**Automatic carton case packer for one-litre bottles**

**Who needs it and why**
- Small bottling plants still pack cartons by hand. It is slow, heavy work and it damages bottles.
- We build about 40 a year, each ordered by one customer and fitted into that customer's line.

**What it handles**
- Twenty filled bottles per carton, five by four, upright, set down and never dropped.
- Bottle: body 88 × 84 mm, 290 mm tall, 1.1 kg, cap 36 mm across and 28 mm high.
- Carton: 464 × 370 × 295 mm outside, 4 mm board, top flaps standing open.
- Bottles arrive in ranks of four on a deck 885 mm high. Cartons arrive and leave at 600 mm.

**Targets**
- Five cartons a minute, two shifts a day.
- Payload 25 kg.
- No larger than 4.6 m along the line, 2.6 m deep and 3.2 m high.
- No heavier than 1,400 kg, for the customers' forklifts.

**Site**
- Indoors, 5 to 40 °C, with spilled product and wiping down around the bottles.
- Supply: 380 V three-phase, 4.6 kW, behind a 16 A fuse; air at 6 bar.
- The customer's fence surrounds the machine.

**Safety and service**
- Electrics to IEC 60204-1.
- After an emergency stop or loss of power or air, bottles in the machine's grasp stay held and nothing heavy sinks.
- A fitter must be able to secure the raised load before working beneath it.

**Cost**
- Works cost below USD 30,000, without moulds or press tools made for this machine.

**Who makes it**
- A sheet-metal and machine-building shop.
- Its press brake cannot fold a deep channel, because the second wall strikes the ram.

The designer's answer:

**What the load and the clock ask**

1. **Take all twenty bottles at once.** Five cartons a minute leave 12 s each. One trip (down, grip, up, across, down, release, up, back) takes about 6.6 s. Packing one rank at a time would need five trips, or 33 s. Twenty bottles weigh about 22 kg, inside the 25 kg payload. With the head, arm and carriage I estimate 130 kg lifted, or 1,275 N.

**Reaching from one line to the other**

2. **One travelling mast with a cantilever arm.** The line centres lie 575 mm apart.
   - A gantry would need legs outside both conveyors and a true rail beam more than 2 m up. Here the rails lie on the base, 310 mm above the floor.
   - A robot would have to carry some 65 kg of head and bottles, which does not suit the cost aim.
   - The price of the mast is that it crosses the carton outfeed. Two photo eyes hold it back until the packed carton has gone.

3. **Low rails, 400 mm apart.** Travel of 660 mm plus 398 mm over the blocks makes 1,058 mm, so the rails are 1,120 mm long. The lifted load hangs 685 mm ahead of the saddle's middle: 1,275 N × 0.685 m = 873 N m. Over blocks 300 mm apart on two rails, that is 1.5 kN a block. Its weight and its overhang of about 0.3 m to the side bring the worst block to about 2.3 kN, before the mast's own weight. All 380 kg hung that far out, its middle 1.5 m above the rails, gives under 10 kN at 2.5 m/s²; size 30 ball guides are rated about 38 kN.

**Two servo axes on like belt drives**

4. **Servos, not cylinders.** The lift stops at three heights: raised, 416 mm down to pick and 697 mm down to place. A plain cylinder stops at two. Across, about 380 kg at 0.7 m/s carries 93 J, too much to throw into end cushions every trip.

5. **One rating for both drives.** Their frames differ, but each axis has a 4.8 N m servo, a 15:1 reducer and a 32-tooth pulley of 8 mm pitch, which moves 256 mm a turn. At 95 % efficiency the belt gives 1,679 N rated and 3,497 N peak.
   - Lift: 1,275 N to hold, and about 1,730 N while accelerating at 3.5 m/s².
   - Transfer: 380 kg × 2.5 m/s² = 950 N.
   - At 800 mm/s the lift motor turns at 2,813 rpm, below its 3,000.

6. **Two 40 mm shafts guide the carriage.** A tilting moment of about 450 N m, over bushings 300 mm apart on two shafts, gives 0.75 kN each; they are rated 13.7 kN. The shafts are held only at their ends. I estimate that they let the arm tilt 2 mrad at the carton, which swings the bottles' feet by nearly 2 mm. The funnel leaves 7 mm there.

7. **A hollow arm in two folded or cut pieces.** The arm is 266 mm wide and 230 mm deep in 4 mm S235. As one channel it would strike the brake's ram, so one wall is cut flat and welded on. Hollow sections also serve the mass limit.

**Holding a cap, and keeping hold**

8. **A soft sleeve squeezed lengthwise.** Air at 4 bar on a 54 mm piston gives 916 N. The sleeve, 50 mm outside and 39 mm inside, shortens from 28 to 21 mm. Kept from spreading outward, it would close to 34.6 mm, enough to grip a 36 mm cap. Each cup can rise 20 mm against a spring if a bottle stands too high; a fallen one lies well below the cups.

9. **Grip air is taken ahead of the dump valve.** A bistable valve and a check valve keep the sleeves closed when power or air goes. Spring-applied 10 N m brakes hold both axes; the lift needs about 3.5 N m. For service, a 12 mm pin locks the carriage to the column: 1,275 N in single shear is 11 N/mm², where its hardened steel bears over 400.

**Getting twenty bottles through open flaps**

10. **A funnel that comes down on the carton.** Its mouth is 500 × 404 mm and narrows to about 453 × 357 mm, for a group 440 × 348 mm. Spring fingers spread leaning flaps and yield to the bottles. A 40 mm cylinder moves the frame 150 mm; pilot check valves hold it without air.

11. **Cylinders for every short two-position move.** They work the funnel, bottle gate, carton stop and carton clamp, and cost less than more servos.

**Moving the work along**

12. **A mat chain for bottles, two slat chains for cartons.** About 100 bottles on the deck weigh 109 kg; with the chain and friction of 0.3, the shaft needs some 25 N m of its 140, and about 50 N m while the end stop holds the bottles back. Parts around the bottles are mostly stainless steel, aluminium, acetal and HDPE, for wiping down. Dry structure is painted S235, which is cheaper.

**Making forty a year**

- Plates and sheet: laser cut, bent and welded. No part needs a mould or die of its own.
- Frames: sawn tube, with rivet nuts where walls are too thin to tap.
- Mast: shaft seats and locating faces are machined after welding, because welding moves them.
- Head bars: sawn and drilled 6061. Cups and pistons: turned acetal.
- Belt clamps: milled C45.
- Bought: servos, reducers, belts, linear guides, cylinders, chains, rollers, gearmotors, gripper sleeves and all electrics.

**Cables and hoses**

- An energy chain of 150 mm radius follows the mast.
- A 24 mm conduit hangs in a loop to the arm. With the arm right down I estimate a 90 mm bend, against 84 mm allowed. That is too close for a guess: a sample loop must be measured before release, and lengthened if it bends tighter.

**Order of assembly**

1. Weld the base; fit feet, rails, saddle and the transfer drive with its belt.
2. Bolt and dowel on the mast; put the lift drive in from the side.
3. Stand the shafts in the deck, lower the carriage over them and close with the top plate.
4. Thread and clamp the lift belt; add the arm and the head, built aside.
5. Build the carton station, bottle conveyor, guide unit and roller conveyors.
6. Set on the cabinet, then wire, pipe, home and teach.

For service, the pedestal has a side cover and hatches, and the door opens 95° to a stop clear of the mast.

**Check against the brief**

- Twenty bottles, five by four, set down: met; the head places them 4 mm above the carton's underside, on its floor. That no wet cap slips is to be tested.
- Bottle and carton sizes, ranks of four: met at nominal size; cups and lanes stand at 88 mm, and the 440 × 348 mm group enters a carton 456 × 362 mm inside. Bodies of 88 mm leave no gap in a lane, so the buyer must still give their tolerance. The line ahead must form the ranks.
- Decks at 885 and 600 mm: met.
- Five cartons a minute: met on paper. The carton change governs: about 1.6 s out, 4.0 s in, 0.5 s for the funnel and 3.6 s to fill and return, near 10 s. To be timed.
- Two shifts a day: not shown. They make 4,800 trips; the lives of mast welds, belts and sleeves must be worked out, then tested.
- 25 kg payload: met by drive force (1,770 N of the 3,497 N peak) and bushing rating (0.8 of 13.7 kN); to be proved by a load test.
- Size: met, at 4,095 × 2,355 × 2,893 mm.
- 1,400 kg: estimated at 1,090 to 1,220 kg; to be weighed.
- 5 to 40 °C, spills and wiping: to be tested, once the cabinet's heat at 40 °C is worked out.
- 380 V, 4.6 kW, 16 A, air at 6 bar: to be measured. The motors are rated 4.3 kW together and control takes about 0.2 kW, but motor losses come on top. Lift and transfer must keep moving in turn, as in the trip above: then 4.3 − 1.5 = 2.8 kW of motors drives at once, and with control 1.6 kW is left for losses.
- Customer's fence: its gate switch joins the stop circuit. The funnel frame closes to small gaps and relies on that fence.
- IEC 60204-1: to be tested. First the amber reset button must become blue, and the door's emergency stop get a yellow ground.
- Bottles held, nothing heavy sinks: missed if the lift belt breaks, as there is no second belt, counterweight or fall catch. With the belt whole, valves and brakes are there for it, to be tested, though the 2 kg bottle gate can settle onto the caps. Before release the carriage must get a catch, not yet in the model, that closes whenever the lift brake does and holds the arm without belt, power or air. Still to be worked out are a clamp that bears the 1,275 N and the jolt of catching it, its place in the 81 mm between column and carriage, what releases it, and how a belt that breaks on the move is noticed. Then the catch has to be tested.
- Securing the raised load: met by the pin.
- USD 30,000: not costed; the parts list has yet to be priced. The single mast, shared drive rating, cylinders and absence of special tooling serve it.
- No moulds or press tools, and the brake's limit: met.

Two more points stay open. The transfer limits trip 30 mm before the buffers, while stopping at peak force takes about 29 mm with the rotor's inertia and the reducer's losses counted; with 1 mm in hand, the buffers may be touched. Whether they can take the mast's 93 J and the rotor's 19 J at full speed must be worked out, or larger ones fitted. And only the controller, not a mechanical catch, keeps the arm from going fully down away from the carton. It needs an interlock with the mast's position, which the model lacks.

design.py (build123d, millimetres) builds the pieces and their assembly, and ends with product, the parts list, where each made piece names the folder of its shop programs. Its other words: bodies: what moves as one, the first standing still; joins: how the copies of a body hold; joints: a tree, each at 0 in the pose drawn; stops: copies that meet at the end of a range; couples: gears, screws, belts and cables; springs: their two ends; cables: drawn only; order: each copy with the way it comes from, and how far; show: about six seconds of the product at work; yearly: how many are made in a year; spec: the ratings, loads, sizes and flows of such a product; drives: what moves each axis; tools: tool points with their payload. Part 1 of 7:

FILE: design.py
"""Single-mast pick-and-place case packer: twenty bottles at a time from four lanes into a carton."""
import math

from build123d import *


# ---- The line: X along the lanes, Y from the cartons back to the bottles
HEAD_X, CARTON_Y, BOTTLE_Y = 222, 480, 1055
CARTON_DECK, BOTTLE_DECK = 600, 885
PITCH, ROWS, LANES = 88, 5, 4
TRANSFER_RANGE, LIFT_RANGE = (-620, 40), (-740, 60)
GRIP_STROKE, GUIDE_STROKE, GATE_STROKE, STOP_STROKE = 7, 150, 30, 50

# ---- Threads: pitch and clearance hole by size
COARSE = {4: 0.7, 5: 0.8, 6: 1, 8: 1.25, 10: 1.5, 12: 1.75, 14: 2, 16: 2, 24: 3}
CLEAR = {4: 4.5, 5: 5.5, 6: 6.6, 8: 9, 10: 11, 12: 13.5, 14: 15.5, 16: 17.5}
RIVET_D, RIVET_L = {4: 6, 5: 7, 6: 9, 8: 11}, {4: 8, 5: 10, 6: 12, 8: 13}  # blind rivet nuts as set, in walls thinner than the screw
LEAD_IN, FACING = 1, 1  # chamfer of seats, and stock on faces that are milled after welding

# ---- Base
BASE_W, BASE_TOP = 1400, 290
BASE_D = 2100
TUBE_W, TUBE_H, TUBE_WALL, CAP_T = 100, 150, 4, 4
SMALL_TUBE, SMALL_WALL = 50, 3
FOOT_X, FOOT_PLATE_L, FOOT_PLATE_T, FOOT_INSET = 640, 200, 15, 60
CROSS_Y = 840
OUTRIGGER_L, OUTRIGGER_Y, OUTRIGGER_BOLT = 830, (1780, 2050), 360
JUNCTION_X, JUNCTION_BOLTS, DUCT_X, DUCT_BOLTS = 235, 128, -230, 50
AIR_SET_X, ISLAND_X, AIR_UNIT_BOLTS, DUMP_X, DUMP_BOLTS, EARTH_X = 420, 330, 150, 490, 80, -560

# ---- Transfer axis: size 30 profile rails
RAIL_MID_X, RAIL_GAUGE, RAIL_Y, RAIL_L, RAIL_PITCH = -250, 400, 1440, 1120, 80
PAD_W, PAD_L, PAD_T, RAIL_W, RAIL_H, RAIL_SEAT = 50, 550, 20, 28, 26, 14
RUNNER_H, RUNNER_SPAN, RUNNER_BOLTS = 45, 300, 40
SADDLE_W, SADDLE_L, SADDLE_T, SADDLE_Y, DOWEL_SEAT = 480, 440, 19, 1740, 9.97
SADDLE_TOP = BASE_TOP + PAD_T + RUNNER_H + SADDLE_T
BELT_X, BELT_Z, IDLER_Y, PULLEY_Y = -200, 430, 990, 2050
BUFFER_X, BUFFER_D, BUFFER_L, LUG_T = -330, 40, 32, 12
SWITCH_Y, SWITCH_GAP, TAB_T, GLAND_HOLE = (930, 1740, 1970), 2, 6, 32.5  # the limits trip 30 before the buffers; the mast stops from full speed in 29
FEED_X, FEED_Y, FEED_W, FEED_H, FEED_RADIUS, FEED_END_L, FEED_TROUGH_L = 130, 1650, 54, 35, 150, 50, 600  # energy chain; FEED_Y is its moving end
LOOP_AT = (FEED_X, FEED_Y + sum(TRANSFER_RANGE) / 2 + FEED_END_L / 2)

# ---- Belt drives: 32 teeth of 8 mm pitch, 50 wide
PULLEY_D, PULLEY_TEETH, BELT_PITCH, BELT_W, BELT_T = 80, 32, 8, 50, 3
PULLEY_W, PULLEY_RIM, REDUCTION = 58, 87, 15
MOUNT_AT, MOUNT_T = 33, 10
LIFT_DRIVE = dict(size=120, pilot=110, circle=130, bolt=8, shaft=25, length=140, flange=130, spigot=110, motor_circle=145, motor_bolt=8, motor_shaft=22, stack=150)
TRANSFER_DRIVE = dict(size=90, pilot=80, circle=100, bolt=6, shaft=22, length=130, flange=100, spigot=95, motor_circle=115, motor_bolt=8, motor_shaft=19, stack=150)
MOTOR_FLANGE_T, BRAKE_L, ENCODER_L, SERVO_RATED, SERVO_PEAK = 12, 45, 30, 4.8, 10
BEARING_BORE, BEARING_OD, BEARING_W = 20, 42, 12  # 6004
FORK_GAP, FORK_T, FORK_W, FORK_REACH, TENSION_SPAN, ANCHOR_AT = 80, 10, 50, 52, 28, 108
CLAMP_W, CLAMP_L, CLAMP_T, CLAMP_BOLTS = 84, 160, 15, (66, 112)
TOOTH_W, TOOTH_H, BELT_WAY = 5, 3.6, BELT_W + 1
CLAMP_SEAT_T = BELT_Z - PULLEY_D / 2 - SADDLE_TOP

# ---- Mast: x and y from the middle of the lift belt, z from the top of the deck plate
MAST_X, DECK_Z, MAST_H, PLATE_T = -383, 1232, 1458, 20
DECK_HALF, DECK_FRONT, DECK_NOSE = 175, 98, -80
PEDESTAL_HALF, CHEEK_T, SKIN_T = 95, 6, 4
MAST_FOOT_T, MAST_FOOT_W, MAST_FOOT_L = 14, 214, 400
PEDESTAL_H = DECK_Z - SADDLE_TOP - MAST_FOOT_T
GABLE_HALF, GABLE_SLOPE, GABLE_SKIRT, RIM_W, RIM_T = 435, 23, -182, 50, 18
ROOF_Z = -PLATE_T - (GABLE_HALF - DECK_HALF) * math.tan(math.radians(GABLE_SLOPE))
LEG_FRONT, LEG_BACK, KNEE, CHIN_Z = 535, 825, (395, -452), -352
DRIVE_Z, HATCH_Z, HATCH_W, HATCH_H, DRIVE_BAY_Y, DRIVE_BAY_L = -222, -234, 142, 170, 279, 450
COLUMN_BACK, COLUMN_FACE, COLUMN_NEAR, COLUMN_T, COLUMN_CAP_T = -83, 17, -75, 6, 14
COLUMN_H = MAST_H - PLATE_T - COLUMN_CAP_T
TOP_BOLTS = [(-64, -52), (-64, 50), (-64, 152), (-2, 152)]
TOP_DOWELS = [(-64, 0), (-2, 100)]
PIN_D, PIN_STROKE, PLUNGER_THREAD, PLUNGER_NOSE = 12, 15, 20, 20  # the pin that holds the raised carriage for work under the head or on the lift drive
SHAFT_X, SHAFT_SPAN, SHAFT_D, SHAFT_SEAT = 58, 230, 40, 6
DECK_SEAT, SHAFT_FOOT = 12, 10  # the shafts hang from the top plate, with a 2 mm gap under them for the weldment's tolerance
LIFT_BUFFER, LIFT_SWITCH_Y, CONDUIT_AT = (68, 36), 52, (143, 315)
CONDUIT_TURN_Z = 1770  # above the floor, where the conduit's legs turn into its loop, which hangs a little low to bend easily with the arm right down
CHEEK_PORT, ROOF_PORT, DECK_PORT, HUB_Z, HUB_BOLTS = (700, -612), (20, 432), (-35, 110), -440, 124
COVER_T, COVER_SCREW_X = 2, 48
GABLE_SCREWS = [(-14, -38), (49, -38)]  # for the switch leads' ties, which are not drawn
LEAN, BRACE_X, BRACE_TOP, BRACE_Y, BRACE_W = 15, -22, 848, (327, 687), (150, 100)
TROUGH_W, TROUGH_L, TROUGH_AT, TROUGH_LAP, CHAIN_OFF = 262, 920, (650, 355), 12, -90

# ---- Arm: x from the carriage's face, z from the arm's underside
ARM_Z, ARM_L, ARM_HALF, ARM_H, ARM_T, ARM_RIDGE = 2150, 730, 133, 230, 4, 365
ARM_TIP_H, HOOD_TIP_H = 60, 146
CARRIAGE_W, CARRIAGE_H, CARRIAGE_T, CARRIAGE_MID = 330, 414, 19, 125
BUSH_SPAN, BUSH_CENTRE, BUSH_BOLTS = 300, 40, (80, 60)  # SCE40 blocks with self-aligning segment bushings: 13.7 kN rated, against 0.74 kN each from the loaded arm
FLANGE_T, FLANGE_W, FLANGE_Z, FLANGE_EDGE = 15, 280, (-28, 262), 14
HOOD_SCREWS = [(190, 221), (505, 146), (586, 102)]
HOSE_SCREW = (505, 100)  # for the hose's tie, which is not drawn
VALVE_SCREWS = [(102, 196), (102, 160), (177, 150), (203, 150)]
ARM_PORT, FLOOR_PORT, ARM_PORT_D, HOSE_X = (83, 66), (50, 28), 40, 450
BELT_BLOCK_W = 120
CARRIAGE_X = MAST_X + SHAFT_X + BUSH_CENTRE + CARRIAGE_T
BELT_BLOCK_T = SHAFT_X + BUSH_CENTRE - PULLEY_D / 2
BLOCK_Z = ARM_Z + CARRIAGE_MID - DECK_Z
LIFT_SWITCH_Z = (BLOCK_Z + LIFT_RANGE[0] - 60, BLOCK_Z, BLOCK_Z + LIFT_RANGE[1] + 60)  # the limits trip 20 before the buffers
HAND_HOLES = [(LIFT_SWITCH_Y, LIFT_SWITCH_Z[0]), (LIFT_SWITCH_Y, sum(LIFT_SWITCH_Z[1:]) / 2)]  # to the switches' plugs
PIN_AT, KEY_HOLE_D = (CARRIAGE_X - MAST_X - CARRIAGE_T / 2, BLOCK_Z), 10

# ---- Head: z from the top of the row bars
HEAD_H, HEAD_POST_L, HEAD_POSTS = 150, 40, (390, 176)
BAR_W, BAR_H, FLAT_T = 30, 25, 15
ROW_L, ROW_W, ROW_H, ROW_BOLT_X = 590, 35, 30, 280
UPRIGHT_X, HEAD_HALF, SIDE_BAR_H, SIDE_BOLT_Z = 245, 170, 40, 26
MANIFOLD_W, MANIFOLD_H, GALLERY_Z = 40, 60, -41
MANIFOLD_L = 2 * UPRIGHT_X - BAR_W

# ---- Gripper: z from the cup's mouth
GRIPPER_L, CUP_D, CUP_H, CUP_HEAD_TOP, CUP_NECK = 405, 65, 74, 100, 44
STEM_D, STEM_BORE, STEM_FROM, STEM_NOSE, STEM_SOCKET = 24, 18, 120, 3, 26
CUP_MOUTH, CUP_LIP, SLEEVE_OD, SLEEVE_ID, SLEEVE_H = 41, 12, 50, 39, 28
CUP_BORE, CUP_THREAD, PISTON_H, AIR_TUBE_D, AIR_BORE = 54, 58, 20, 12, 6
STEM_BUSH_D, STEM_BUSH_BORE, STEM_BUSH_L = 17.5, 12.5, 228
TUBE_IN_CUP, TUBE_THREAD, TUBE_IN_FITTING = 33, 26, 12
SPRING_WIRE, SPRING_OD, SPRING_COILS, SPRING_FREE = 1.4, 16, 14, 82
SPRING_L = GRIPPER_L - ROW_H + STEM_SOCKET - CUP_HEAD_TOP - STEM_BUSH_L

# ---- Carton guide unit
POST_SPAN, POST_Z, POST_SLEEVE_D = 354, (135, 976), 17
GUIDE_PLATE_W, GUIDE_PLATE_Z, GUIDE_BOLT_Z = 416, (795, 985), (815, 950)
GUIDE_ROD_SPAN, GUIDE_ROD_Y, GUIDE_ROD_D, GUIDE_ROD_L = 186, -32, 20, 350
GUIDE_LUG_Z, GUIDE_BUSH_D, GUIDE_BUSH_CIRCLE = (805, 915), 32, 43  # LMF20UU
SOCKET_L, SOCKET_DEPTH, SOCKET_BORE, ROD_PLATE_T = 50, 28, 19.96, 15
FLOAT_L, FLOAT_DEPTH, FLOAT_STUD, ROD_THREAD_L = 40, 13, 23, 24  # floating joint on the piston rod
GUIDE_CYL_Y, SHELF_Z, SHELF_T, GUIDE_CYL_BOLTS = 58, 650, 8, 38  # ISO 15552, 40 bore
FRAME_W, FRAME_FRONT, FRAME_CROSS_Y, FRAME_Z, FRAME_TUBE, FRAME_T = 580, -55, 170, 1012, 40, 10
FUNNEL, FLAP_T, FLAP_DROP, FLAP_SLOPE, FLAP_FLANGE = (500, 404), 1.5, 60, 20, 40
FINGER_T, FINGER_W, FINGER_DROP, FINGER_ROOT = 0.6, 28, 140, 16  # spring fingers under the flap plates
FRAME_TOP = FRAME_Z + FRAME_TUBE + FRAME_T

# ---- Carton station: two slat chains, 114 wide
BEAM_X, BEAM_SPAN, BEAM_H, BEAM_TOP = (-690, 1276), 550, 100, 450
STATION_X, STATION_SPAN, TIE_PITCH = 365, 1610, 620
STRAND_SPAN, STRAND_W, STRIP_T, SHEET_T = 250, 130, 8, 3
SLAT_W, SLAT_T, SLAT_HINGE_W, SLAT_HINGE_H, TRACK_GAP = 114, 4, 42, 9, 44  # 820-K450, ISO 4348: its hinges run in the gap between two wear strips
STRAND_BOLT, STRIP_SCREW, TRACK_L, STRAND_TIE_SPAN, STRAND_TIE_Z, TIE_D = 87, 44, 1500, 934, 53, 20
STRIPS, HDPE_FIX, HDPE_GAP = 4, 100, 3  # HDPE is laid in short lengths, each screwed near its middle and free to grow at both ends
TIE_H, SHOE_PITCH, SHOE_H, SHOE_ROD, JACK_GAP = 30, 330, 25, 20, 20
BEAM_SOLE_X, BEAM_SCREW_X = 1092, 492  # spare mountings for a leg and a sensor
LINE_EYE_X, EYE_Z, LINE_EYE_OUT = (-500, -275, 1225), CARTON_DECK + 22, 30  # two eyes watch the mast's path, one the carton that waits on the infeed
PILLOW_H, PILLOW_L, PILLOW_FOOT, PILLOW_BOLTS, LINE_SHAFT_D = 36.5, 140, 15, 105, 25  # UCP205
STATION_SHAFT_H, JACK_Z = LUG_T + PILLOW_H, LUG_T + PILLOW_FOOT / 2
SPROCKET_D = 2 * (CARTON_DECK - SLAT_T - SLAT_HINGE_H - BEAM_TOP - STATION_SHAFT_H)  # root of 31 teeth, two to a link, on a pitch circle of 189.3
STRAND_H = CARTON_DECK - SLAT_T - STRIP_T - BEAM_TOP
SHOE_Z = 2 * (BEAM_TOP + STATION_SHAFT_H) - CARTON_DECK - SHOE_H
KEY_W, KEY_H, KEY_L, KEY_SEAT = 8, 7, 28, 4  # DIN 6885
KEYS = {15: (5, 2), 22: (6, 2.5), 25: (KEY_W, KEY_H - KEY_SEAT)}  # by shaft: width, and height over it
GEARMOTOR_H, GEARMOTOR_Y, GEARMOTOR_BOLTS = 85, 50, (130, 56)
ROD_D, ROD_L, CLAMP_OFFSET = 12, 340, 15
GUIDE_GAPS, GUIDE_Z, RAIL_X, CARTON_RAIL_T = (185, 193), 667, (-560, 1278), 5  # the clamp holds the carton against the front rail
FRONT_POST_X, REAR_POST_X, SIDE_CLAMP_X = 885, (-200, 885), (-268, 11, 193)
SIDE_CLAMP_Z, SIDE_CLAMP_OUT, SIDE_CLAMP_BOLTS, POST_FOOT_T, POST_FOOT_BOLTS = 400, 18, 44, 8, 64
GALLOWS_X, GALLOWS_TOP, GALLOWS_L, PROFILE = -150, 1215, 600, 30
PROFILE_CORE, PEG_L = 6.8, 8  # the end cap's ribbed peg sticks in the profile's core
PUSHER_X, PUSHER_Y, PUSHER_Z, PUSHER_BOLT_SPAN, PUSHER_ROD_SPAN = (-75, HEAD_X), 736, 714, 30, 64
STOP_REACH, STOP_FACE = 40, 64.5  # the stop finger's face stands ahead of its ram's plate; drawn back, it lies behind the rear rail, screws and all

# ---- Roller conveyors
ROLLER_X, ROLLER_FRAME_L, ROLLER_HALF = (-1145, 1840), 1110, 300
ROLLERS, ROLLER_PITCH, ROLLER_D = 10, 114.3, 50  # nine links of 08B from roller to roller
CHANNEL_Z, CHANNEL_H, LEG, LEG_WALL, LEG_SPAN, LEG_Z, PLUG_T = 465, 150, 40, 2, 840, 135, 16
CHANNEL_TOP_W = 62  # the top flange covers both rows of chains, up to the rollers' tubes
BRACKET_X, BRACKET_BOLT_Z, BRACKET_OUT = (-342, 228), (30, 80), 22
ROLLER_WHEEL_D, ROLLER_CHAIN_Y, ROLLER_CHAIN_W = 41, (-276, -248), 8  # root of 12 teeth 08B
CASE_X, CASE_W, CASE_H, CASE_D, ROLLER_MOTOR_Z, DRIVEN_ROLLER = 15, 278, 285, 72, 295, 5  # the motor's chain wraps this roller and the next
STOP_AT, STOP_BOX, STOP_BOX_H, STOP_BOLTS = (450, 50), 68, 54, 88  # emergency stops at the line's two ends
ROLLER_Z = CARTON_DECK - ROLLER_D / 2

# ---- Bottle conveyor: x as in the line, z from the lower edge of its sides, but for hanger, fence and gate from the floor
LANE_X, LANE_HALF, LANE_Z, LANE_SIDE_H = (-140, 2260), 200, 660, 208
LANE_SEAM_X, REGISTER_Z = 1165, (20, 190)
LANE_SHAFT_X, MAT_W, CHAIN_T, MAT_WHEEL_D = (-40, 2160), 381, 10, 130
BEDS, BED_PITCH, BED_T, BEARER_W, BEARER_H = 5, 422, 10, 20, 25  # a bearer runs under each lane
SPACER_X, SPACER_BOLT_Z, SPACER_H = (200, 666, 1130, 1270, 1344, 1742, 1808, 1979), 145, 50
RETURN_X, RETURN_D, FLANGE_BOLT, LANE_TIE_Z = (1295, 1855), 30, 35, 17
TRESTLE_X, TRESTLE_BOLT, TRESTLE_LEGS, TRESTLE_FEET, FOOT_BAR_Z = (650, 1065, 2030), 178, 290, 500, 90
BRIDGE_X, BRIDGE_BAR, BRIDGE_Z, BRIDGE_BOLT_Z = (1195, 1710), 30, (80, 570), (100, 172)
HANGER_X, HANGER_Z, HANGER_D = 872, 1205, 25
FENCE_Z, FENCE_H, FENCE_T, DIVIDER_L, EAR_BASE, EAR_TOP = 895, 130, 2, 975, 146, 50
PORTAL_X, PORTAL_W, PORTAL_D, PORTAL_Z, PORTAL_BOLT_Z = 805, 60, 40, (20, 672), (45, 170)
GATE_X, GATE_Z, GATE_ROD_SPAN, GATE_ROD_D, GATE_CYL_L = 750, 1312, 186, 16, 74
GATE_BAR_T, GATE_PAD_T, GATE_RESERVE = 20, 8, 8  # the pad meets the caps with this much of its stroke left
WORM_Y, TORQUE_PIN, TORQUE_PIN_D, END_STOP_T = 345, (60, 40), 25, 4
LANE_SHAFT_Z = BOTTLE_DECK - CHAIN_T - MAT_WHEEL_D / 2
RETURN_Z = LANE_SHAFT_Z - MAT_WHEEL_D / 2 - CHAIN_T - RETURN_D / 2
END_X = HEAD_X - ROWS * PITCH / 2

# ---- Cabinet: from the middle of the door's lower front edge
CABINET_X, CABINET_Y, CABINET_W, CABINET_D, CABINET_H = -1100, 1700, 870, 450, 1985
PANEL_T, DOOR_D, DOOR_GAP, DOOR_INSET, SEAL_W, SILL_W, DOOR_SWING = 2, 20, 4, 8, 10, 25, 95
DOOR_STOP_Y = 1120
EARTH_BOSS_L, DOOR_EARTH, FLOOR_EARTH = 12, (290, 500), (-60, 330)
SCREEN_Z, SCREEN, SCREEN_CUT, SCREEN_SCREWS = 1568, (212, 158), (180, 138), (198, 120)
BUTTON_PITCH, BUTTON_Z, BUTTON_HOLE = 85, (1720, 1415, 1266, 1104), 22.5  # IEC 60947-5-1
LOCK_AT, HINGE_Z, TOWER_AT, LEGEND = (-385, 1013), (250, 990, 1730), (397, 412), (28, 32)
BOARD_Y, BOARD_W, BOARD_Z, BOARD_BOLTS = 418, 760, (250, 1850), (720, 1540)
DIN_Z, DUCT_Z, DUCT_SIZE, DIN_L, BOARD_EARTH = (1700, 1440, 420), (1570, 1310, 560), 80, 680, (-120, 375)
AMPLIFIER_X, AMPLIFIER_Z, INVERTER_X, INVERTER_Z, RESISTOR_X = (-250, -110), 1120, (-250, -110, 30), 780, (110, 200)
GLAND_Y, GLANDS, GLAND_PITCH, VENT_Z, ISOLATOR_AT = 215, 7, 50, (300, 1700), (225, 1150)
LOCK_BOLTS, VENT_BOLTS, UNIT_BOLTS, ISOLATOR_BOLTS = 120, 136, 196, 48
DIN_UNITS = {"Network switch": (46, 130, 105, 3), "Controller": (140, 110, 90, 16), "IO module": (40, 110, 90, 6), "Safety relay": (90, 110, 110, 12),
             "Breaker": (54, 84, 72, 3), "Contactor": (45, 80, 92, 5), "Power supply": (66, 124, 112, 6), "Terminal strip": (290, 56, 48, 36)}  # width, height, depth, ways
WALL_UNITS = {"Lift amplifier": (90, 180), "Transfer amplifier": (90, 180), "Braking resistor": (60, 50), "Inverter": (80, 140)}  # width, depth

# ---- The work
BOTTLE_H, BOTTLE_W, CAP_D, CAP_H = 290, 84, 36, 28
CARTON_L, CARTON_W, CARTON_H, CARTON_T, CARTON_FLAP, CARTON_FLARE = 464, 370, 295, 4, 145, 22

PX, NX, PY, NY, PZ, NZ = (1, 0, 0), (-1, 0, 0), (0, 1, 0), (0, -1, 0), (0, 0, 1), (0, 0, -1)
SIDES, ORIGIN = (-1, 1), [(0, 0)]
CUT = Mode.SUBTRACT


# ======== Patterns, and sizes that follow from the above

def row(count, pitch, mid=0):
    return [mid + (k - (count - 1) / 2) * pitch for k in range(count)]


def corners(a, b, mid=(0, 0)):
    return [(u, v) for u in row(2, a, mid[0]) for v in row(2, b, mid[1])]


def bolt_circle(d):
    return corners(d / math.sqrt(2), d / math.sqrt(2))


def tan(degrees):
    return math.tan(math.radians(degrees))


def cos(degrees):
    return math.cos(math.radians(degrees))


GRID = [(x, y) for y in row(LANES, PITCH) for x in row(ROWS, PITCH)]
RAIL_HOLES = row(RAIL_L // RAIL_PITCH, RAIL_PITCH)
RUNNER_HOLES = [p for mid in corners(RAIL_GAUGE, RUNNER_SPAN) for p in corners(RUNNER_BOLTS, RUNNER_BOLTS, mid)]
MAST_BOLTS = [(x, y) for x in (-15, 35, 85) for y in (-178, 172)]
MAST_DOWELS = [(10, -185), (60, 185)]
BUSH_HOLES = [p for mid in corners(SHAFT_SPAN, BUSH_SPAN) for p in corners(*BUSH_BOLTS, mid)]
ARM_BOLTS = [(y, z) for y in row(3, 115) for z in (FLANGE_Z[0] + FLANGE_EDGE, FLANGE_Z[1] - FLANGE_EDGE)]
HATCH_SCREWS = corners(HATCH_W + 20, HATCH_H - 30)
BAY_SCREWS = [(y, z) for y in row(5, 110) for z in row(2, HATCH_H + 18)]
KEY_HOLES = corners(*BUSH_BOLTS, (SHAFT_SPAN / 2, BLOCK_Z - BUSH_SPAN / 2))  # the rear shaft's blocks are tightened through them, once they run on it
TROUGH_SCREWS = [(y, z) for y in row(2, TROUGH_W - 2 * TROUGH_LAP + 6) for z in row(3, 390)]
STRIP_X, STRIP_SCREWS = row(STRIPS, TRACK_L / STRIPS), [(x, -STRIP_SCREW) for x in row(2, HDPE_FIX)]
TRACK_SCREWS = [(mid + x, y) for mid in STRIP_X for x, y in STRIP_SCREWS]
STRAND_TIES = [(x, STRAND_TIE_Z) for x in row(2, STRAND_TIE_SPAN)]
BED_X, BED_SCREWS = row(BEDS, BED_PITCH, sum(LANE_SHAFT_X) / 2), corners(HDPE_FIX, PITCH)
END_BOLTS = [(85, 160), (85, 190)]
BRIDGE_BOLTS = [(x, z) for x in BRIDGE_X for z in BRIDGE_BOLT_Z]
LANE_TIES = [(x, LANE_TIE_Z) for x in BRIDGE_X]
SPACER_BOLTS = [(x, SPACER_BOLT_Z) for x in SPACER_X] + LANE_TIES
CASE_SCREWS = corners(CASE_W - 40, CASE_H - 60, (0, -CASE_H / 2))
GLAND_X, FEED_SCREWS = row(GLANDS, GLAND_PITCH, 130), [(x, 0) for x in row(2, 22)]
PORTS, VALVE_X, HUB_PLUG_X = row(2 * ROWS, PITCH / 2), row(4, 27), row(5, 22)

# ---- Belt clamps and idlers, alike on both axes
TEETH = row(CLAMP_L // BELT_PITCH, BELT_PITCH)
IDLER_WAIST, IDLER_SEAT = 36, BEARING_OD - 0.02  # N7 seats
AXLE_L, AXLE_SEAT, AXLE_HEAD, CENTRE_DEPTH, AXLE_WASHER_T = 119, 101, (28, 5), 3, 3
AXLE_PROFILE = [(9.5, AXLE_L), (12, AXLE_L - 1.25), (12, AXLE_SEAT - 2), (18, AXLE_SEAT - 2), (19.99, AXLE_SEAT - 3), (19.99, 0), (AXLE_HEAD[0], 0), (AXLE_HEAD[0], -AXLE_HEAD[1])]

# ---- Mast
INSIDE = PEDESTAL_HALF - CHEEK_T
UNDERSIDE = [(DECK_NOSE, CHIN_Z), KNEE, (LEG_FRONT, -PEDESTAL_H), (LEG_BACK, -PEDESTAL_H), (LEG_BACK, ROOF_Z)]
SHAFTS = [(SHAFT_X, y) for y in row(2, SHAFT_SPAN)]
RIM_L = (GABLE_HALF - DECK_HALF) / cos(GABLE_SLOPE)
BRACE_L = (BRACE_TOP - ROOF_Z) / cos(LEAN)
TIE_L = 835
CHAIN_SCREWS = [(CHAIN_OFF, z) for z in row(2, TROUGH_L - 30)]
RIB_SCREWS = [(20, z) for z in row(5, 200)]
COVER_SCREWS = [(COVER_SCREW_X, z) for z in (PLATE_T, MAST_H - PLATE_T / 2)]

# ---- Carriage and arm
HOOD_LINE = [(ARM_L + 4, 2), (ARM_L + 4, HOOD_TIP_H), (ARM_RIDGE, ARM_H + COVER_T), (FLANGE_T + 6, ARM_H + COVER_T)]

# ---- Head
STEM_L = GRIPPER_L - ROW_H + STEM_SOCKET - STEM_FROM
STEM_TIP = [(STEM_D - 2, STEM_L), (STEM_D - 2, STEM_L - STEM_NOSE), (STEM_D, STEM_L - STEM_NOSE - 1)]  # the nose is tightened on the socket's floor
AIR_TUBE_L = GRIPPER_L - CUP_HEAD_TOP + TUBE_IN_CUP + TUBE_IN_FITTING
PISTON_Z = CUP_LIP + SLEEVE_H
SPIGOT_Z = PISTON_Z + PISTON_H
CUP_SEAL_BORE, TUBE_SEAL_BORE, TUBE_SEAL_Z = CUP_THREAD + 0.2, AIR_TUBE_D + 3.2, (95, 98)  # 2 mm cords squeezed to 1.6
CUP_INSIDE = [(CUP_SEAL_BORE + 1, CUP_H), (CUP_SEAL_BORE, CUP_H - 0.5), (CUP_SEAL_BORE, CUP_H - 3), (CUP_THREAD, CUP_H - 3),
              (CUP_THREAD, SPIGOT_Z), (CUP_BORE + 1, SPIGOT_Z), (CUP_BORE, SPIGOT_Z - 1), (CUP_BORE, PISTON_Z - GRIP_STROKE),
              (SLEEVE_OD, PISTON_Z - GRIP_STROKE), (SLEEVE_OD, CUP_LIP), (CUP_MOUTH, CUP_LIP), (CUP_MOUTH, 9)]
CUP_BELL = 58
CUP_CROWN = [(CUP_NECK - 4, CUP_HEAD_TOP), (CUP_NECK, CUP_HEAD_TOP - 2), (CUP_NECK, CUP_H + 12), (CUP_D, CUP_H + 3), (CUP_D, CUP_H)]
CUP_SPIGOT = [(CUP_BORE - 4, SPIGOT_Z), (CUP_BORE - 4, SPIGOT_Z + 4), (CUP_THREAD - 2, SPIGOT_Z + 4), (CUP_THREAD, SPIGOT_Z + 5), (CUP_THREAD, CUP_H - 3)]
TUBE_WAY, TUBE_MOUTH, CUP_TAP_Z = AIR_TUBE_D + 0.2, AIR_TUBE_D + 0.5, (91, CUP_HEAD_TOP - TUBE_IN_CUP - 3)
PISTON_D, SEAL_Z, SEAL_GROOVE_W, SEAL_GROOVE_D, PISTON_HOLLOW = CUP_BORE - 0.3, 14, 4, 49, 6

# ---- Carton guide unit
FLAP_SCREW_OUT, FLAP_SCREW_SPAN = 24, 300
SOCKET_D, GUIDE_RODS = 36, [(x, GUIDE_ROD_Y) for x in row(2, GUIDE_ROD_SPAN)]
FINGER_OUT = FINGER_T * tan(45 - FLAP_SLOPE / 2)

# ---- Carton station
STATION_SHAFT_X = row(2, STATION_SPAN, STATION_X)
STRAND_BOLTS_Y = [y for mid in row(2, STRAND_SPAN) for y in row(2, 2 * STRAND_BOLT, mid)]
MOTOR_SEAT_Z = BEAM_TOP + STATION_SHAFT_H - GEARMOTOR_H
FENDER_L = 270
STRAND_KEYS, MAT_KEYS = row(2, STRAND_SPAN), row(3, 130)
COUPLING_AT = -340
SHAFT_SIZES = {"station drive": (COUPLING_AT + 2, 298, [*STRAND_KEYS, COUPLING_AT + 20]), "station tail": (-298, 298, STRAND_KEYS),
               "lane drive": (-240, WORM_Y + 55, [*MAT_KEYS, WORM_Y]), "lane tail": (-240, 240, MAT_KEYS)}
EYE_PLATE_Y, EYE_PLATE_SCREWS = 320, [(-130, 0), (50, 0)]
HEAD_EYES = [(y, 32) for y in row(LANES, PITCH, BEAM_SPAN / 2 - EYE_PLATE_Y)]  # one along each row of cups over the carton
PUSHER_BOLTS = corners(38, 50, (0, 55))

# ---- Roller conveyors
ROLLER_MOTOR_AT = (row(ROLLERS - 1, ROLLER_PITCH)[DRIVEN_ROLLER - 1] - CASE_X, ROLLER_MOTOR_Z - CHANNEL_Z)
ROLLER_MOTOR_BOLTS = 84
ROLLER_LOOPS = [(c, k) for c in range(2) for k in range(1, ROLLERS) if (c, k) != (0, DRIVEN_ROLLER)]  # on conveyor c, from roller k to the next

# ---- Bottle conveyor
FLANGE_BOLTS = [(s * FLANGE_BOLT, s * FLANGE_BOLT) for s in SIDES]  # UCFL205 for M14, at 45 degrees
LANE_INSIDE = LANE_HALF - SHEET_T
TORQUE_PIN_L = WORM_Y - 60 + LANE_INSIDE
COLLAR_BORE, COLLAR_L, COLLAR_TOP, EAR_SCREW_DROP = HANGER_D + 0.5, 15, 24, 55
TAB_H = 40
GATE_RODS = [(0, y) for y in row(2, GATE_ROD_SPAN)]
GATE_CYL_BOLTS = corners(32.5, 32.5)  # ISO 21287, 32 bore
EYE_BAR_AT, EYE_TILT, EYE_BAR_L = (PORTAL_X - 108, PORTAL_Z[1] - 70), 22, 458  # each eye looks down at the cap of its lane's eighth bottle
LANE_EYES = [(0, y) for y in row(LANES, PITCH)]
GATE_BAR_Z = BOTTLE_DECK + BOTTLE_H + GATE_STROKE + GATE_PAD_T - GATE_RESERVE

# ---- Cabinet
BODY_Y = DOOR_D + DOOR_GAP
CABINET_BOLTS = [(x - CABINET_X, y - CABINET_Y) for x in row(2, 2 * OUTRIGGER_BOLT, -(BASE_W + OUTRIGGER_L) / 2) for y in OUTRIGGER_Y]
LAMPS = [(x, BUTTON_Z[0]) for x in row(2, BUTTON_PITCH)]
SWITCHES = [(x, BUTTON_Z[1]) for x in row(5, BUTTON_PITCH)]
STARTS = [(x, BUTTON_Z[2]) for x in row(6, BUTTON_PITCH)]
STOPS = [(x, BUTTON_Z[3]) for x in row(6, BUTTON_PITCH)]
RESET_AT, MUSHROOM_AT = SWITCHES[2:4]
BUTTONS = [p for p in LAMPS + SWITCHES + STARTS + STOPS if p != MUSHROOM_AT]
LOCK_SCREWS = [(LOCK_AT[0], z) for z in row(2, LOCK_BOLTS, LOCK_AT[1])]
VENT_SCREWS = [p for z in VENT_Z for p in corners(VENT_BOLTS, VENT_BOLTS, (CABINET_D / 2, z))]
BOARD_STUDS = corners(*BOARD_BOLTS, (0, sum(BOARD_Z) / 2))
RAIL_SCREWS = [(x, z) for z in DIN_Z for x in row(2, DIN_L - 20)]
DUCT_SCREWS = [(x, z) for z in DUCT_Z for x in row(2, DIN_L - 20)]
UNIT_SCREWS = [(x, z) for xs, mid in (((*AMPLIFIER_X, *RESISTOR_X), AMPLIFIER_Z), (INVERTER_X, INVERTER_Z)) for x in xs for z in row(2, UNIT_BOLTS, mid)]
STANDOFF_L = CABINET_D - PANEL_T - BOARD_Y - COVER_T

# ---- Bought: fasteners
HEADS = {"ISO4762": {4: (7, 4), 5: (8.5, 5), 6: (10, 6), 8: (13, 8), 10: (16, 10), 12: (18, 12)},
         "ISO4017": {6: (10, 4), 8: (13, 5.3), 10: (16, 6.4), 12: (18, 7.5), 14: (21, 8.8)},
         "ISO7380": {4: (7.6, 2.2), 5: (9.5, 2.75), 6: (10.5, 3.3), 8: (14, 4.4)}}

# ---- Bought: guides and belt drives
SHAFT_L = MAST_H - PLATE_T + SHAFT_SEAT + SHAFT_FOOT
REDUCER_AT = MOUNT_AT + MOUNT_T
LIFT_IDLER_Z = MAST_H - PLATE_T - ANCHOR_AT

# ---- Bought: pneumatics
GUIDE_CYL_L = 105 + GUIDE_STROKE
GUIDE_ROD_END = FRAME_Z - ROD_PLATE_T - FLOAT_L + FLOAT_DEPTH - ROD_THREAD_L - SHELF_Z - SHELF_T
GATE_ROD_END = GATE_Z - GATE_BAR_Z - GATE_BAR_T
PUSHER_FACE = -15 - STOP_STROKE

# ---- Bought: conveyor parts
INSERT_SCREW_AT = 18
HUB_SCREW_AT = 26
SPINDLE_END = ROLLER_HALF - SHEET_T
PINION_AT = ROLLER_CHAIN_Y[1] + ROLLER_HALF - CASE_D
GALLOWS_H = GALLOWS_TOP - PROFILE - BEAM_TOP - POST_FOOT_T
CORNER_BOLT = 60

# ---- Bought: electrics
BASE_DUCT = (-40, 330)
KNUCKLE_X, BUTTON_DEPTH, STOP_DEPTH = 16, 45, 70  # the emergency stop has two contact blocks
TOWER_POLE, LENS_H, LENS_PITCH, LENS_D = 390, 62, 76, 68


# ======== Features; each works on the part that is being built

def pad(sketch, axis, a, b, mode=Mode.ADD):
    """Extrudes a sketch from a to b. Its two coordinates are y, z along X; x, z along Y; x, y along Z."""
    plane, way = {"X": (Plane.YZ.offset(a), PX), "Y": (Plane.XZ.offset(-a), PY), "Z": (Plane.XY.offset(a), PZ)}[axis]
    extrude(plane * sketch, amount=b - a, dir=way, mode=mode)


def outline(*points):
    """A polygon; a third number rounds that corner."""
    with BuildSketch() as sketch:
        with BuildLine():
            Polyline(*[p[:2] for p in points], close=True)
        make_face()
        for u, v, radius in (p for p in points if len(p) == 3):
            fillet(sketch.vertices().sort_by_distance((u, v, 0))[0], radius)
    return sketch.sketch


def oblong(w, h, r=0, at=((0, 0),)):
    with BuildSketch() as sketch:
        with Locations(*at):
            RectangleRounded(w, h, r) if r else Rectangle(w, h)
    return sketch.sketch


def discs(d, at=((0, 0),)):
    with BuildSketch() as sketch:
        with Locations(*at):
            Circle(d / 2)
    return sketch.sketch


def hexagon(across_flats):
    with BuildSketch() as sketch:
        RegularPolygon(across_flats / 2, 6, major_radius=False)
    return sketch.sketch


def octagon(size, corner):
    with BuildSketch() as sketch:
        Rectangle(size, size)
        chamfer(sketch.vertices(), corner)
    return sketch.sketch


def toothed(d, teeth, gap):
    """A wheel with round gaps between its teeth."""
    with BuildSketch() as sketch:
        Circle(d / 2)
        with PolarLocations(d / 2, teeth, start_angle=180 / teeth):
            Circle(gap / 2, mode=CUT)
    return sketch.sketch


def hollow(w, h, wall):
    """A cold-formed rectangular tube's section."""
    with BuildSketch() as sketch:
        RectangleRounded(w, h, 2 * wall)
        RectangleRounded(w - 2 * wall, h - 2 * wall, wall, mode=CUT)
    return sketch.sketch


def folded(t, r, *line):
    """A bent sheet's section: thickness t to the left of the line, inside radius r."""
    points = [Vector(*p) for p in line]
    ways = [(b - a).normalized() for a, b in zip(points, points[1:])]
    right, left = [], []
    for p, a, b in zip(points, ways[:1] + ways, ways + ways[-1:]):
        q = p + Vector(0, 0, 1).cross(a + b) * (t / (1 + a.dot(b)))
        turn = a.cross(b).Z
        radii = ((r + t,), (r,)) if turn > 1e-6 else ((r,), (r + t,)) if turn < -1e-6 else ((), ())
        right.append((p.X, p.Y, *radii[0]))
        left.append((q.X, q.Y, *radii[1]))
    return outline(*right, *left[::-1])


def loop(span, d, t):
    """A belt or chain of thickness t round two wheels of diameter d."""
    with BuildSketch() as sketch:
        SlotCenterToCenter(span, d + 2 * t)
        SlotCenterToCenter(span, d, mode=CUT)
    return sketch.sketch


def wrap(centres, d):
    """The outline round several wheels of diameter d."""
    with BuildSketch() as sketch:
        Polygon(*centres, align=None)
        offset(amount=d / 2)
    return sketch.sketch


def block(x0, x1, y0, y1, z0, z1, mode=Mode.ADD):
    with Locations(((x0 + x1) / 2, (y0 + y1) / 2, (z0 + z1) / 2)):
        Box(abs(x1 - x0), abs(y1 - y0), abs(z1 - z0), mode=mode)


def holes(d, at, axis, a, b):
    pad(discs(d, at), axis, min(a, b), max(a, b), CUT)


def tapped(d, at, axis, face, to):
    """Blind threads from a face, with the core drilled three pitches deeper."""
    holes(d, at, axis, face, to)
    holes(round(d - COARSE[d], 1), at, axis, face, to + math.copysign(3 * COARSE[d], to - face))


def countersunk(d, at, top):
    """Holes for ISO 10642 screws, down from a level face."""
    with Locations(*[(x, y, top) for x, y in at]):
        CounterSinkHole(CLEAR[d] / 2, 1.12 * d + 0.3, counter_sink_angle=90)


def lead_in(d, at, face, way=PZ):
    """Chamfers the mouths of seats in a level face that looks this way."""
    with Locations(*[Plane((x, y, face), z_dir=way) for x, y in at]):
        Cone(d / 2, d / 2 + LEAD_IN, LEAD_IN, align=(Align.CENTER, Align.CENTER, Align.MAX), mode=CUT)


def turned(*profile, mode=Mode.ADD):
    """Revolves a profile of (diameter, z) about Z."""
    revolve(Plane.XZ * outline(*[(p[0] / 2, *p[1:]) for p in profile]), Axis.Z, mode=mode)


# ======== Base

def base_beam(rivet_nuts):
    with BuildPart() as p:
        pad(hollow(TUBE_W, TUBE_H, TUBE_WALL), "X", CAP_T - BASE_W / 2, BASE_W / 2 - CAP_T)
        holes(25, [(s * FOOT_X, 0) for s in SIDES], "Z", -TUBE_H / 2, 0)
        holes(RIVET_D[6], rivet_nuts, "Z", 0, TUBE_H / 2)
    return p.part


def make_base_front():
    return base_beam([(x, 0) for x in row(2, JUNCTION_BOLTS, JUNCTION_X)] + [(DUCT_X, y) for y in row(2, DUCT_BOLTS)])


def make_base_rear():
    return base_beam([(x, 0) for x in row(2, AIR_UNIT_BOLTS, AIR_SET_X)])


def make_base_side():
    with BuildPart() as p:
        pad(hollow(TUBE_W, TUBE_H, TUBE_WALL), "Y", TUBE_W - BASE_D / 2, BASE_D / 2 - TUBE_W)
        holes(RIVET_D[8], [(0, y) for y in row(2, 2 * TRESTLE_BOLT, BOTTLE_Y - BASE_D / 2)], "Z", 0, TUBE_H / 2)
    return p.part


def make_base_cross():
    with BuildPart() as p:
        pad(hollow(TUBE_W, TUBE_W, TUBE_WALL), "X", TUBE_W - BASE_W / 2, BASE_W / 2 - TUBE_W)
        holes(RIVET_D[6], [(x, 0) for x in row(2, AIR_UNIT_BOLTS, ISLAND_X) + row(2, DUMP_BOLTS, DUMP_X)], "Z", 0, TUBE_W / 2)
    return p.part


def make_rail_bearer():
    with BuildPart() as p:
        pad(hollow(TUBE_W, TUBE_W, TUBE_WALL), "Y", 0, BASE_D - CROSS_Y - 1.5 * TUBE_W)
        holes(7, [(0, 100)], "Z", -TUBE_W / 2, 0)  # vent
    return p.part


def make_outrigger():
    with BuildPart() as p:
        pad(hollow(TUBE_W, TUBE_W, TUBE_WALL), "X", -OUTRIGGER_L / 2, OUTRIGGER_L / 2)
        holes(RIVET_D[8], [(s * OUTRIGGER_BOLT, 0) for s in SIDES], "Z", 0, TUBE_W / 2)
    return p.part


def tube_cap(w, h, wall, t=CAP_T):
    with BuildPart() as p:
        with BuildSketch():
            RectangleRounded(w, h, 2 * wall)
        extrude(amount=t)
    return p.part


def make_base_cap():
    return tube_cap(TUBE_W, TUBE_H, TUBE_WALL)


def make_beam_cap():
    return tube_cap(SMALL_TUBE, BEAM_H, TUBE_WALL)


def make_post_cap():
    return tube_cap(SMALL_TUBE, SMALL_TUBE, SMALL_WALL)


def make_foot_plate():
    with BuildPart() as p:
        pad(oblong(FOOT_PLATE_L - 2 * CAP_T, TUBE_W, 4, [(FOOT_INSET - FOOT_PLATE_L / 2, 0)]), "Z", -FOOT_PLATE_T, 0)
        Hole(24 / 2)
    return p.part


def make_rail_pad():
    with BuildPart() as p:
        pad(oblong(PAD_W, PAD_L), "Z", 0, PAD_T)
        holes(8, [(0, y) for y in row(len(RAIL_HOLES) // 2, RAIL_PITCH)], "Z", 0, PAD_T)
    return p.part


def make_buffer_stand():
    high = SADDLE_TOP - SADDLE_T / 2 - BASE_TOP
    with BuildPart() as p:
        pad(outline((-35, 0), (35, 0), (22, high + 22, 8), (-22, high + 22, 8)), "Y", -PLATE_T, 0)
        holes(8, [(0, high)], "Y", -PLATE_T, 0)
    return p.part


def make_stand_gusset():
    with BuildPart() as p:
        pad(outline((0, 0), (0, 60), (-10, 60), (-48, 10), (-48, 0)), "X", -MOUNT_T / 2, MOUNT_T / 2)
    return p.part


def make_earth_boss():
    return sleeve(20, 6, EARTH_BOSS_L)


def make_switch_tab():
    with BuildPart() as p:
        pad(oblong(30, 140, 6, [(0, -52)]), "X", 0, TAB_T)
        holes(12, ORIGIN, "X", 0, TAB_T)  # M12 x 1 proximity switch
    return p.part


def make_loop_plate():
    root = RAIL_MID_X + (RAIL_GAUGE + TUBE_W) / 2 - LOOP_AT[0]
    with BuildPart() as p:
        pad(folded(TAB_T, 8, (32, 0), (root, 0), (root, -60)), "Y", -32, 32)
        holes(5, FEED_SCREWS, "Z", -TAB_T, 0)
    return p.part


def make_feed_trough():
    """The energy chain's lower run lies in it."""
    half, end = FEED_W / 2 + 2 * SHEET_T + 1, FEED_END_L / 2
    with BuildPart() as p:
        pad(folded(SHEET_T, 3, (-half, 30), (-half, 0), (half, 0), (half, 30)), "Y", end - FEED_TROUGH_L, end)
        holes(CLEAR[5], FEED_SCREWS, "Z", 0, SHEET_T)
    return p.part


def make_drive_stand():
    high = BELT_Z - BASE_TOP
    with BuildPart() as p:
        pad(outline((-42, -high), (42, -high), (55, -55), (55, 55, 12), (-55, 55, 12), (-55, -55)), "Z", 0, MOUNT_T)
        Hole(TRANSFER_DRIVE["pilot"] / 2)
        holes(CLEAR[TRANSFER_DRIVE["bolt"]], bolt_circle(TRANSFER_DRIVE["circle"]), "Z", 0, MOUNT_T)
    return p.part


def make_idler_stand():
    high = BELT_Z - BASE_TOP
    with BuildPart() as p:
        pad(outline((-50, -high), (50, -high), (40, 28, 10), (-40, 28, 10)), "Y", -PLATE_T, 0)
        holes(CLEAR[10], [(x, 0) for x in row(2, TENSION_SPAN)], "Y", -PLATE_T, 0)
    return p.part


def make_saddle():
    shift = MAST_X - RAIL_MID_X
    with BuildPart() as p:
        pad(oblong(SADDLE_W, SADDLE_L, 10), "Z", -SADDLE_T, 0)
        pad(oblong(110, 200, 25, [(shift, 0)]), "Z", -SADDLE_T, 0, CUT)
        pad(oblong(90, 170, 25, [(160, 0)]), "Z", -SADDLE_T, 0, CUT)
        pad(oblong(30, 50, 10, [(BELT_X + MOUNT_AT + MOUNT_T / 2 - RAIL_MID_X, SADDLE_L / 2)]), "Z", -SADDLE_T, 0, CUT)  # clears the drive stand while the buffer gives
        with Locations(*RUNNER_HOLES):
            CounterBoreHole(CLEAR[8] / 2, 7.5, 9)
        holes(12, [(x + shift, y) for x, y in MAST_BOLTS], "Z", -SADDLE_T, 0)
        holes(DOWEL_SEAT, [(x + shift, y) for x, y in MAST_DOWELS], "Z", -SADDLE_T, 0)
        holes(8, corners(*CLAMP_BOLTS, (BELT_X - RAIL_MID_X, 0)), "Z", -SADDLE_T, 0)
    return p.part


# ======== Belt clamps and idlers, alike on both axes

def clamp_plate(hole):
    """Its grooves take ten teeth of each of the belt's ends."""
    with BuildPart() as p:
        pad(oblong(CLAMP_W, CLAMP_L), "Z", 0, CLAMP_T)
        with BuildSketch(Plane.YZ):
            with Locations(*[(y, CLAMP_T) for y in TEETH]):
                SlotOverall(2 * TOOTH_H, TOOTH_W, rotation=90)
        extrude(amount=CLAMP_W / 2, both=True, mode=CUT)
        holes(hole, corners(*CLAMP_BOLTS), "Z", 0, CLAMP_T)
    return p.part


def belt_seat(w, t):
    """The belt's back lies in the channel, so the clamp's screws draw metal onto metal."""
    with BuildPart() as p:
        pad(oblong(w, CLAMP_L), "Z", 0, t)
        pad(oblong(BELT_WAY, CLAMP_L), "Z", t - BELT_T, t, CUT)
        holes(CLEAR[8], corners(*CLAMP_BOLTS), "Z", 0, t)
    return p.part


def make_clamp_seat():
    return belt_seat(CLAMP_W, CLAMP_SEAT_T)


def make_transfer_clamp():
    return clamp_plate(CLEAR[8])


def make_lift_clamp():
    return clamp_plate(8)


def make_fork_bridge():
    with BuildPart() as p:
        pad(oblong(FORK_W, FORK_GAP), "Z", 0, PLATE_T)
        holes(10, [(0, y) for y in row(2, TENSION_SPAN)], "Z", 0, PLATE_T)
    return p.part


def make_fork_cheek():
    half, back = FORK_W / 2, FORK_REACH + PLATE_T + 6
    with BuildPart() as p:
        pad(outline((-half, -half, 15), (half, -half, 15), (half, back), (-half, back)), "Y", -FORK_T / 2, FORK_T / 2)
        holes(BEARING_BORE + 0.3, ORIGIN, "Y", -FORK_T, FORK_T)
    return p.part

def make_idler():
    end, seat = PULLEY_W / 2, PULLEY_W / 2 - BEARING_W
    half = [(PULLEY_D, end - 3), (PULLEY_RIM, end - 3), (PULLEY_RIM, end), (BEARING_OD + 1, end), (IDLER_SEAT, end - 0.5), (IDLER_SEAT, seat), (IDLER_WAIST, seat)]
    with BuildPart() as p:
        turned(*half, *[(d, -z) for d, z in half[::-1]])
    return p.part


def make_idler_axle():
    with BuildPart() as p:
        turned((0, AXLE_L - CENTRE_DEPTH), (2 * CENTRE_DEPTH * tan(30), AXLE_L), *AXLE_PROFILE, (0, -AXLE_HEAD[1]))
    return p.part


def sleeve(d, bore, length):
    with BuildPart() as p:
        with BuildSketch():
            Circle(d / 2)
            Circle(bore / 2, mode=CUT)
        extrude(amount=length)
    return p.part


def make_idler_spacer():
    return sleeve(25, 21, (FORK_GAP - PULLEY_W) / 2)


def make_bearing_spacer():
    return sleeve(25, 21, PULLEY_W - 2 * BEARING_W)


# ======== Mast

def make_mast_foot():
    with BuildPart() as p:
        pad(oblong(MAST_FOOT_W, MAST_FOOT_L, 10), "Z", 0, MAST_FOOT_T)
        pad(oblong(110, 200, 25), "Z", 0, MAST_FOOT_T, CUT)
        holes(CLEAR[12], MAST_BOLTS, "Z", 0, MAST_FOOT_T)
        holes(10, MAST_DOWELS, "Z", 0, MAST_FOOT_T)  # H7
    return p.part


def make_gable_cheek():
    gable = [(GABLE_HALF, ROOF_Z), (DECK_HALF, -PLATE_T), (-DECK_HALF, -PLATE_T), (-GABLE_HALF, ROOF_Z), (-GABLE_HALF, GABLE_SKIRT, 10), (-200, GABLE_SKIRT, 40)]
    with BuildPart() as p:
        pad(outline(*UNDERSIDE, *gable), "X", 0, CHEEK_T)
        holes(GLAND_HOLE, [CHEEK_PORT], "X", 0, CHEEK_T)
        holes(5, GABLE_SCREWS, "X", 0, CHEEK_T)
    return p.part


def make_rear_cheek():
    with BuildPart() as p:
        pad(outline(*UNDERSIDE, (DECK_HALF, ROOF_Z, 6), (DECK_HALF, -PLATE_T), (DECK_NOSE, -PLATE_T)), "X", 0, CHEEK_T)
        pad(oblong(DRIVE_BAY_L, HATCH_H, 8, [(DRIVE_BAY_Y, HATCH_Z)]), "X", 0, CHEEK_T, CUT)  # the lift drive goes in from the side
        holes(6, [(DRIVE_BAY_Y + y, HATCH_Z + z) for y, z in BAY_SCREWS], "X", 0, CHEEK_T)
    return p.part


def make_drive_cover():
    with BuildPart() as p:
        pad(oblong(DRIVE_BAY_L + 40, HATCH_H + 36, 8), "X", -SKIN_T, 0)
        holes(CLEAR[6], BAY_SCREWS, "X", -SKIN_T, 0)
    return p.part


def make_feed_arm():
    """It carries the energy chain's moving end, and the cables from there to the pedestal."""
    root, half = MAST_X + PEDESTAL_HALF - FEED_X, FEED_W / 2 + 8
    front, back = row(2, 70, BOTTLE_Y + CHEEK_PORT[0] - FEED_Y - FEED_END_L / 2)
    with BuildPart() as p:
        pad(folded(TAB_T, 8, (back, -45), (back, 0), (-FEED_END_L / 2, 0)), "X", root, half)
        pad(outline((root, -FEED_END_L), (-half, -FEED_END_L), (-half, front, 20), (root, front)), "Z", -TAB_T, 0, CUT)
        holes(5, FEED_SCREWS, "Z", -TAB_T, 0)
    return p.part


def make_pedestal_belly():
    with BuildPart() as p:
        pad(folded(SKIN_T, 5, (DECK_NOSE + 8, CHIN_Z + 4), (KNEE[0] + 5, KNEE[1] + 5), (LEG_FRONT + 6, 1 - PEDESTAL_H)), "X", -INSIDE, INSIDE)
    return p.part


def make_pedestal_roof():
    step, under = DECK_HALF - SKIN_T, ROOF_Z - SKIN_T
    with BuildPart() as p:
        pad(folded(SKIN_T, 5, (step, -PLATE_T), (step, under), (LEG_BACK - CHEEK_T, under)), "X", -INSIDE, INSIDE)
        holes(GLAND_HOLE, [ROOF_PORT], "Z", under, ROOF_Z)
        holes(14, [(BRACE_X, y) for y in BRACE_Y], "Z", under, ROOF_Z)  # vents
    return p.part


def hatch_wall(z0, z1, hub=False):
    with BuildPart() as p:
        block(-INSIDE, INSIDE, 0, CHEEK_T, z0 - HATCH_Z, z1 - HATCH_Z)
        pad(oblong(HATCH_W, HATCH_H, 4), "Y", 0, CHEEK_T, CUT)
        holes(5, HATCH_SCREWS, "Y", 0, CHEEK_T)
        if hub:
            holes(CLEAR[4], [(x, HUB_Z - HATCH_Z) for x in row(2, HUB_BOLTS)], "Y", 0, CHEEK_T)
    return p.part


def make_pedestal_nose():
    return hatch_wall(CHIN_Z, -PLATE_T)


def make_pedestal_back():
    return hatch_wall(-PEDESTAL_H, ROOF_Z, hub=True)


def make_hatch():
    with BuildPart() as p:
        pad(oblong(2 * INSIDE - 2, HATCH_H + 20, 6), "Y", -COVER_T, 0)
        pad(oblong(90, 6, 2, [(0, z) for z in row(7, 16)]), "Y", -COVER_T, 0, CUT)  # cooling air for the servo
        holes(CLEAR[5], HATCH_SCREWS, "Y", -COVER_T, 0)
    return p.part


def make_bulkhead():
    with BuildPart() as p:
        block(-INSIDE, INSIDE, -80, -PLATE_T - DRIVE_Z, 0, MOUNT_T)
        Hole(LIFT_DRIVE["pilot"] / 2)
        lead_in(LIFT_DRIVE["pilot"], ORIGIN, MOUNT_T)
        holes(CLEAR[LIFT_DRIVE["bolt"]], bolt_circle(LIFT_DRIVE["circle"]), "Z", 0, MOUNT_T)
    return p.part


def mast_plate_outline(back):
    return outline((DECK_FRONT, -DECK_HALF), (DECK_FRONT, DECK_HALF), (back, DECK_HALF), (back, DECK_NOSE), (0, -DECK_HALF))


def make_deck_plate():
    with BuildPart() as p:
        pad(mast_plate_outline(-PEDESTAL_HALF), "Z", -PLATE_T, 0)
        pad(oblong(24, BELT_W + 16, 6, [(x, 0) for x in row(2, PULLEY_D + BELT_T)]), "Z", -PLATE_T, 0, CUT)
        holes(44, [DECK_PORT], "Z", -PLATE_T, 0)  # switch leads
        holes(SHAFT_D, SHAFTS, "Z", -DECK_SEAT, 0)  # H7, bored after welding
        lead_in(SHAFT_D, SHAFTS, 0)
        holes(CLEAR[8], TOP_BOLTS, "Z", -PLATE_T, 0)  # tooling holes
    return p.part


def make_top_plate():
    with BuildPart() as p:
        pad(mast_plate_outline(COLUMN_BACK), "Z", 0, PLATE_T)
        holes(SHAFT_D, SHAFTS, "Z", 0, SHAFT_SEAT)  # H7
        lead_in(SHAFT_D, SHAFTS, 0, NZ)
        holes(10, TOP_DOWELS, "Z", 0, PLATE_T)  # H7
        holes(CLEAR[12], SHAFTS, "Z", 0, PLATE_T)
        holes(CLEAR[10], TOP_BOLTS + [(0, y) for y in row(2, TENSION_SPAN)], "Z", 0, PLATE_T)
        tapped(6, [(COVER_SCREW_X, PLATE_T / 2)], "Y", -DECK_HALF, 14 - DECK_HALF)
    return p.part
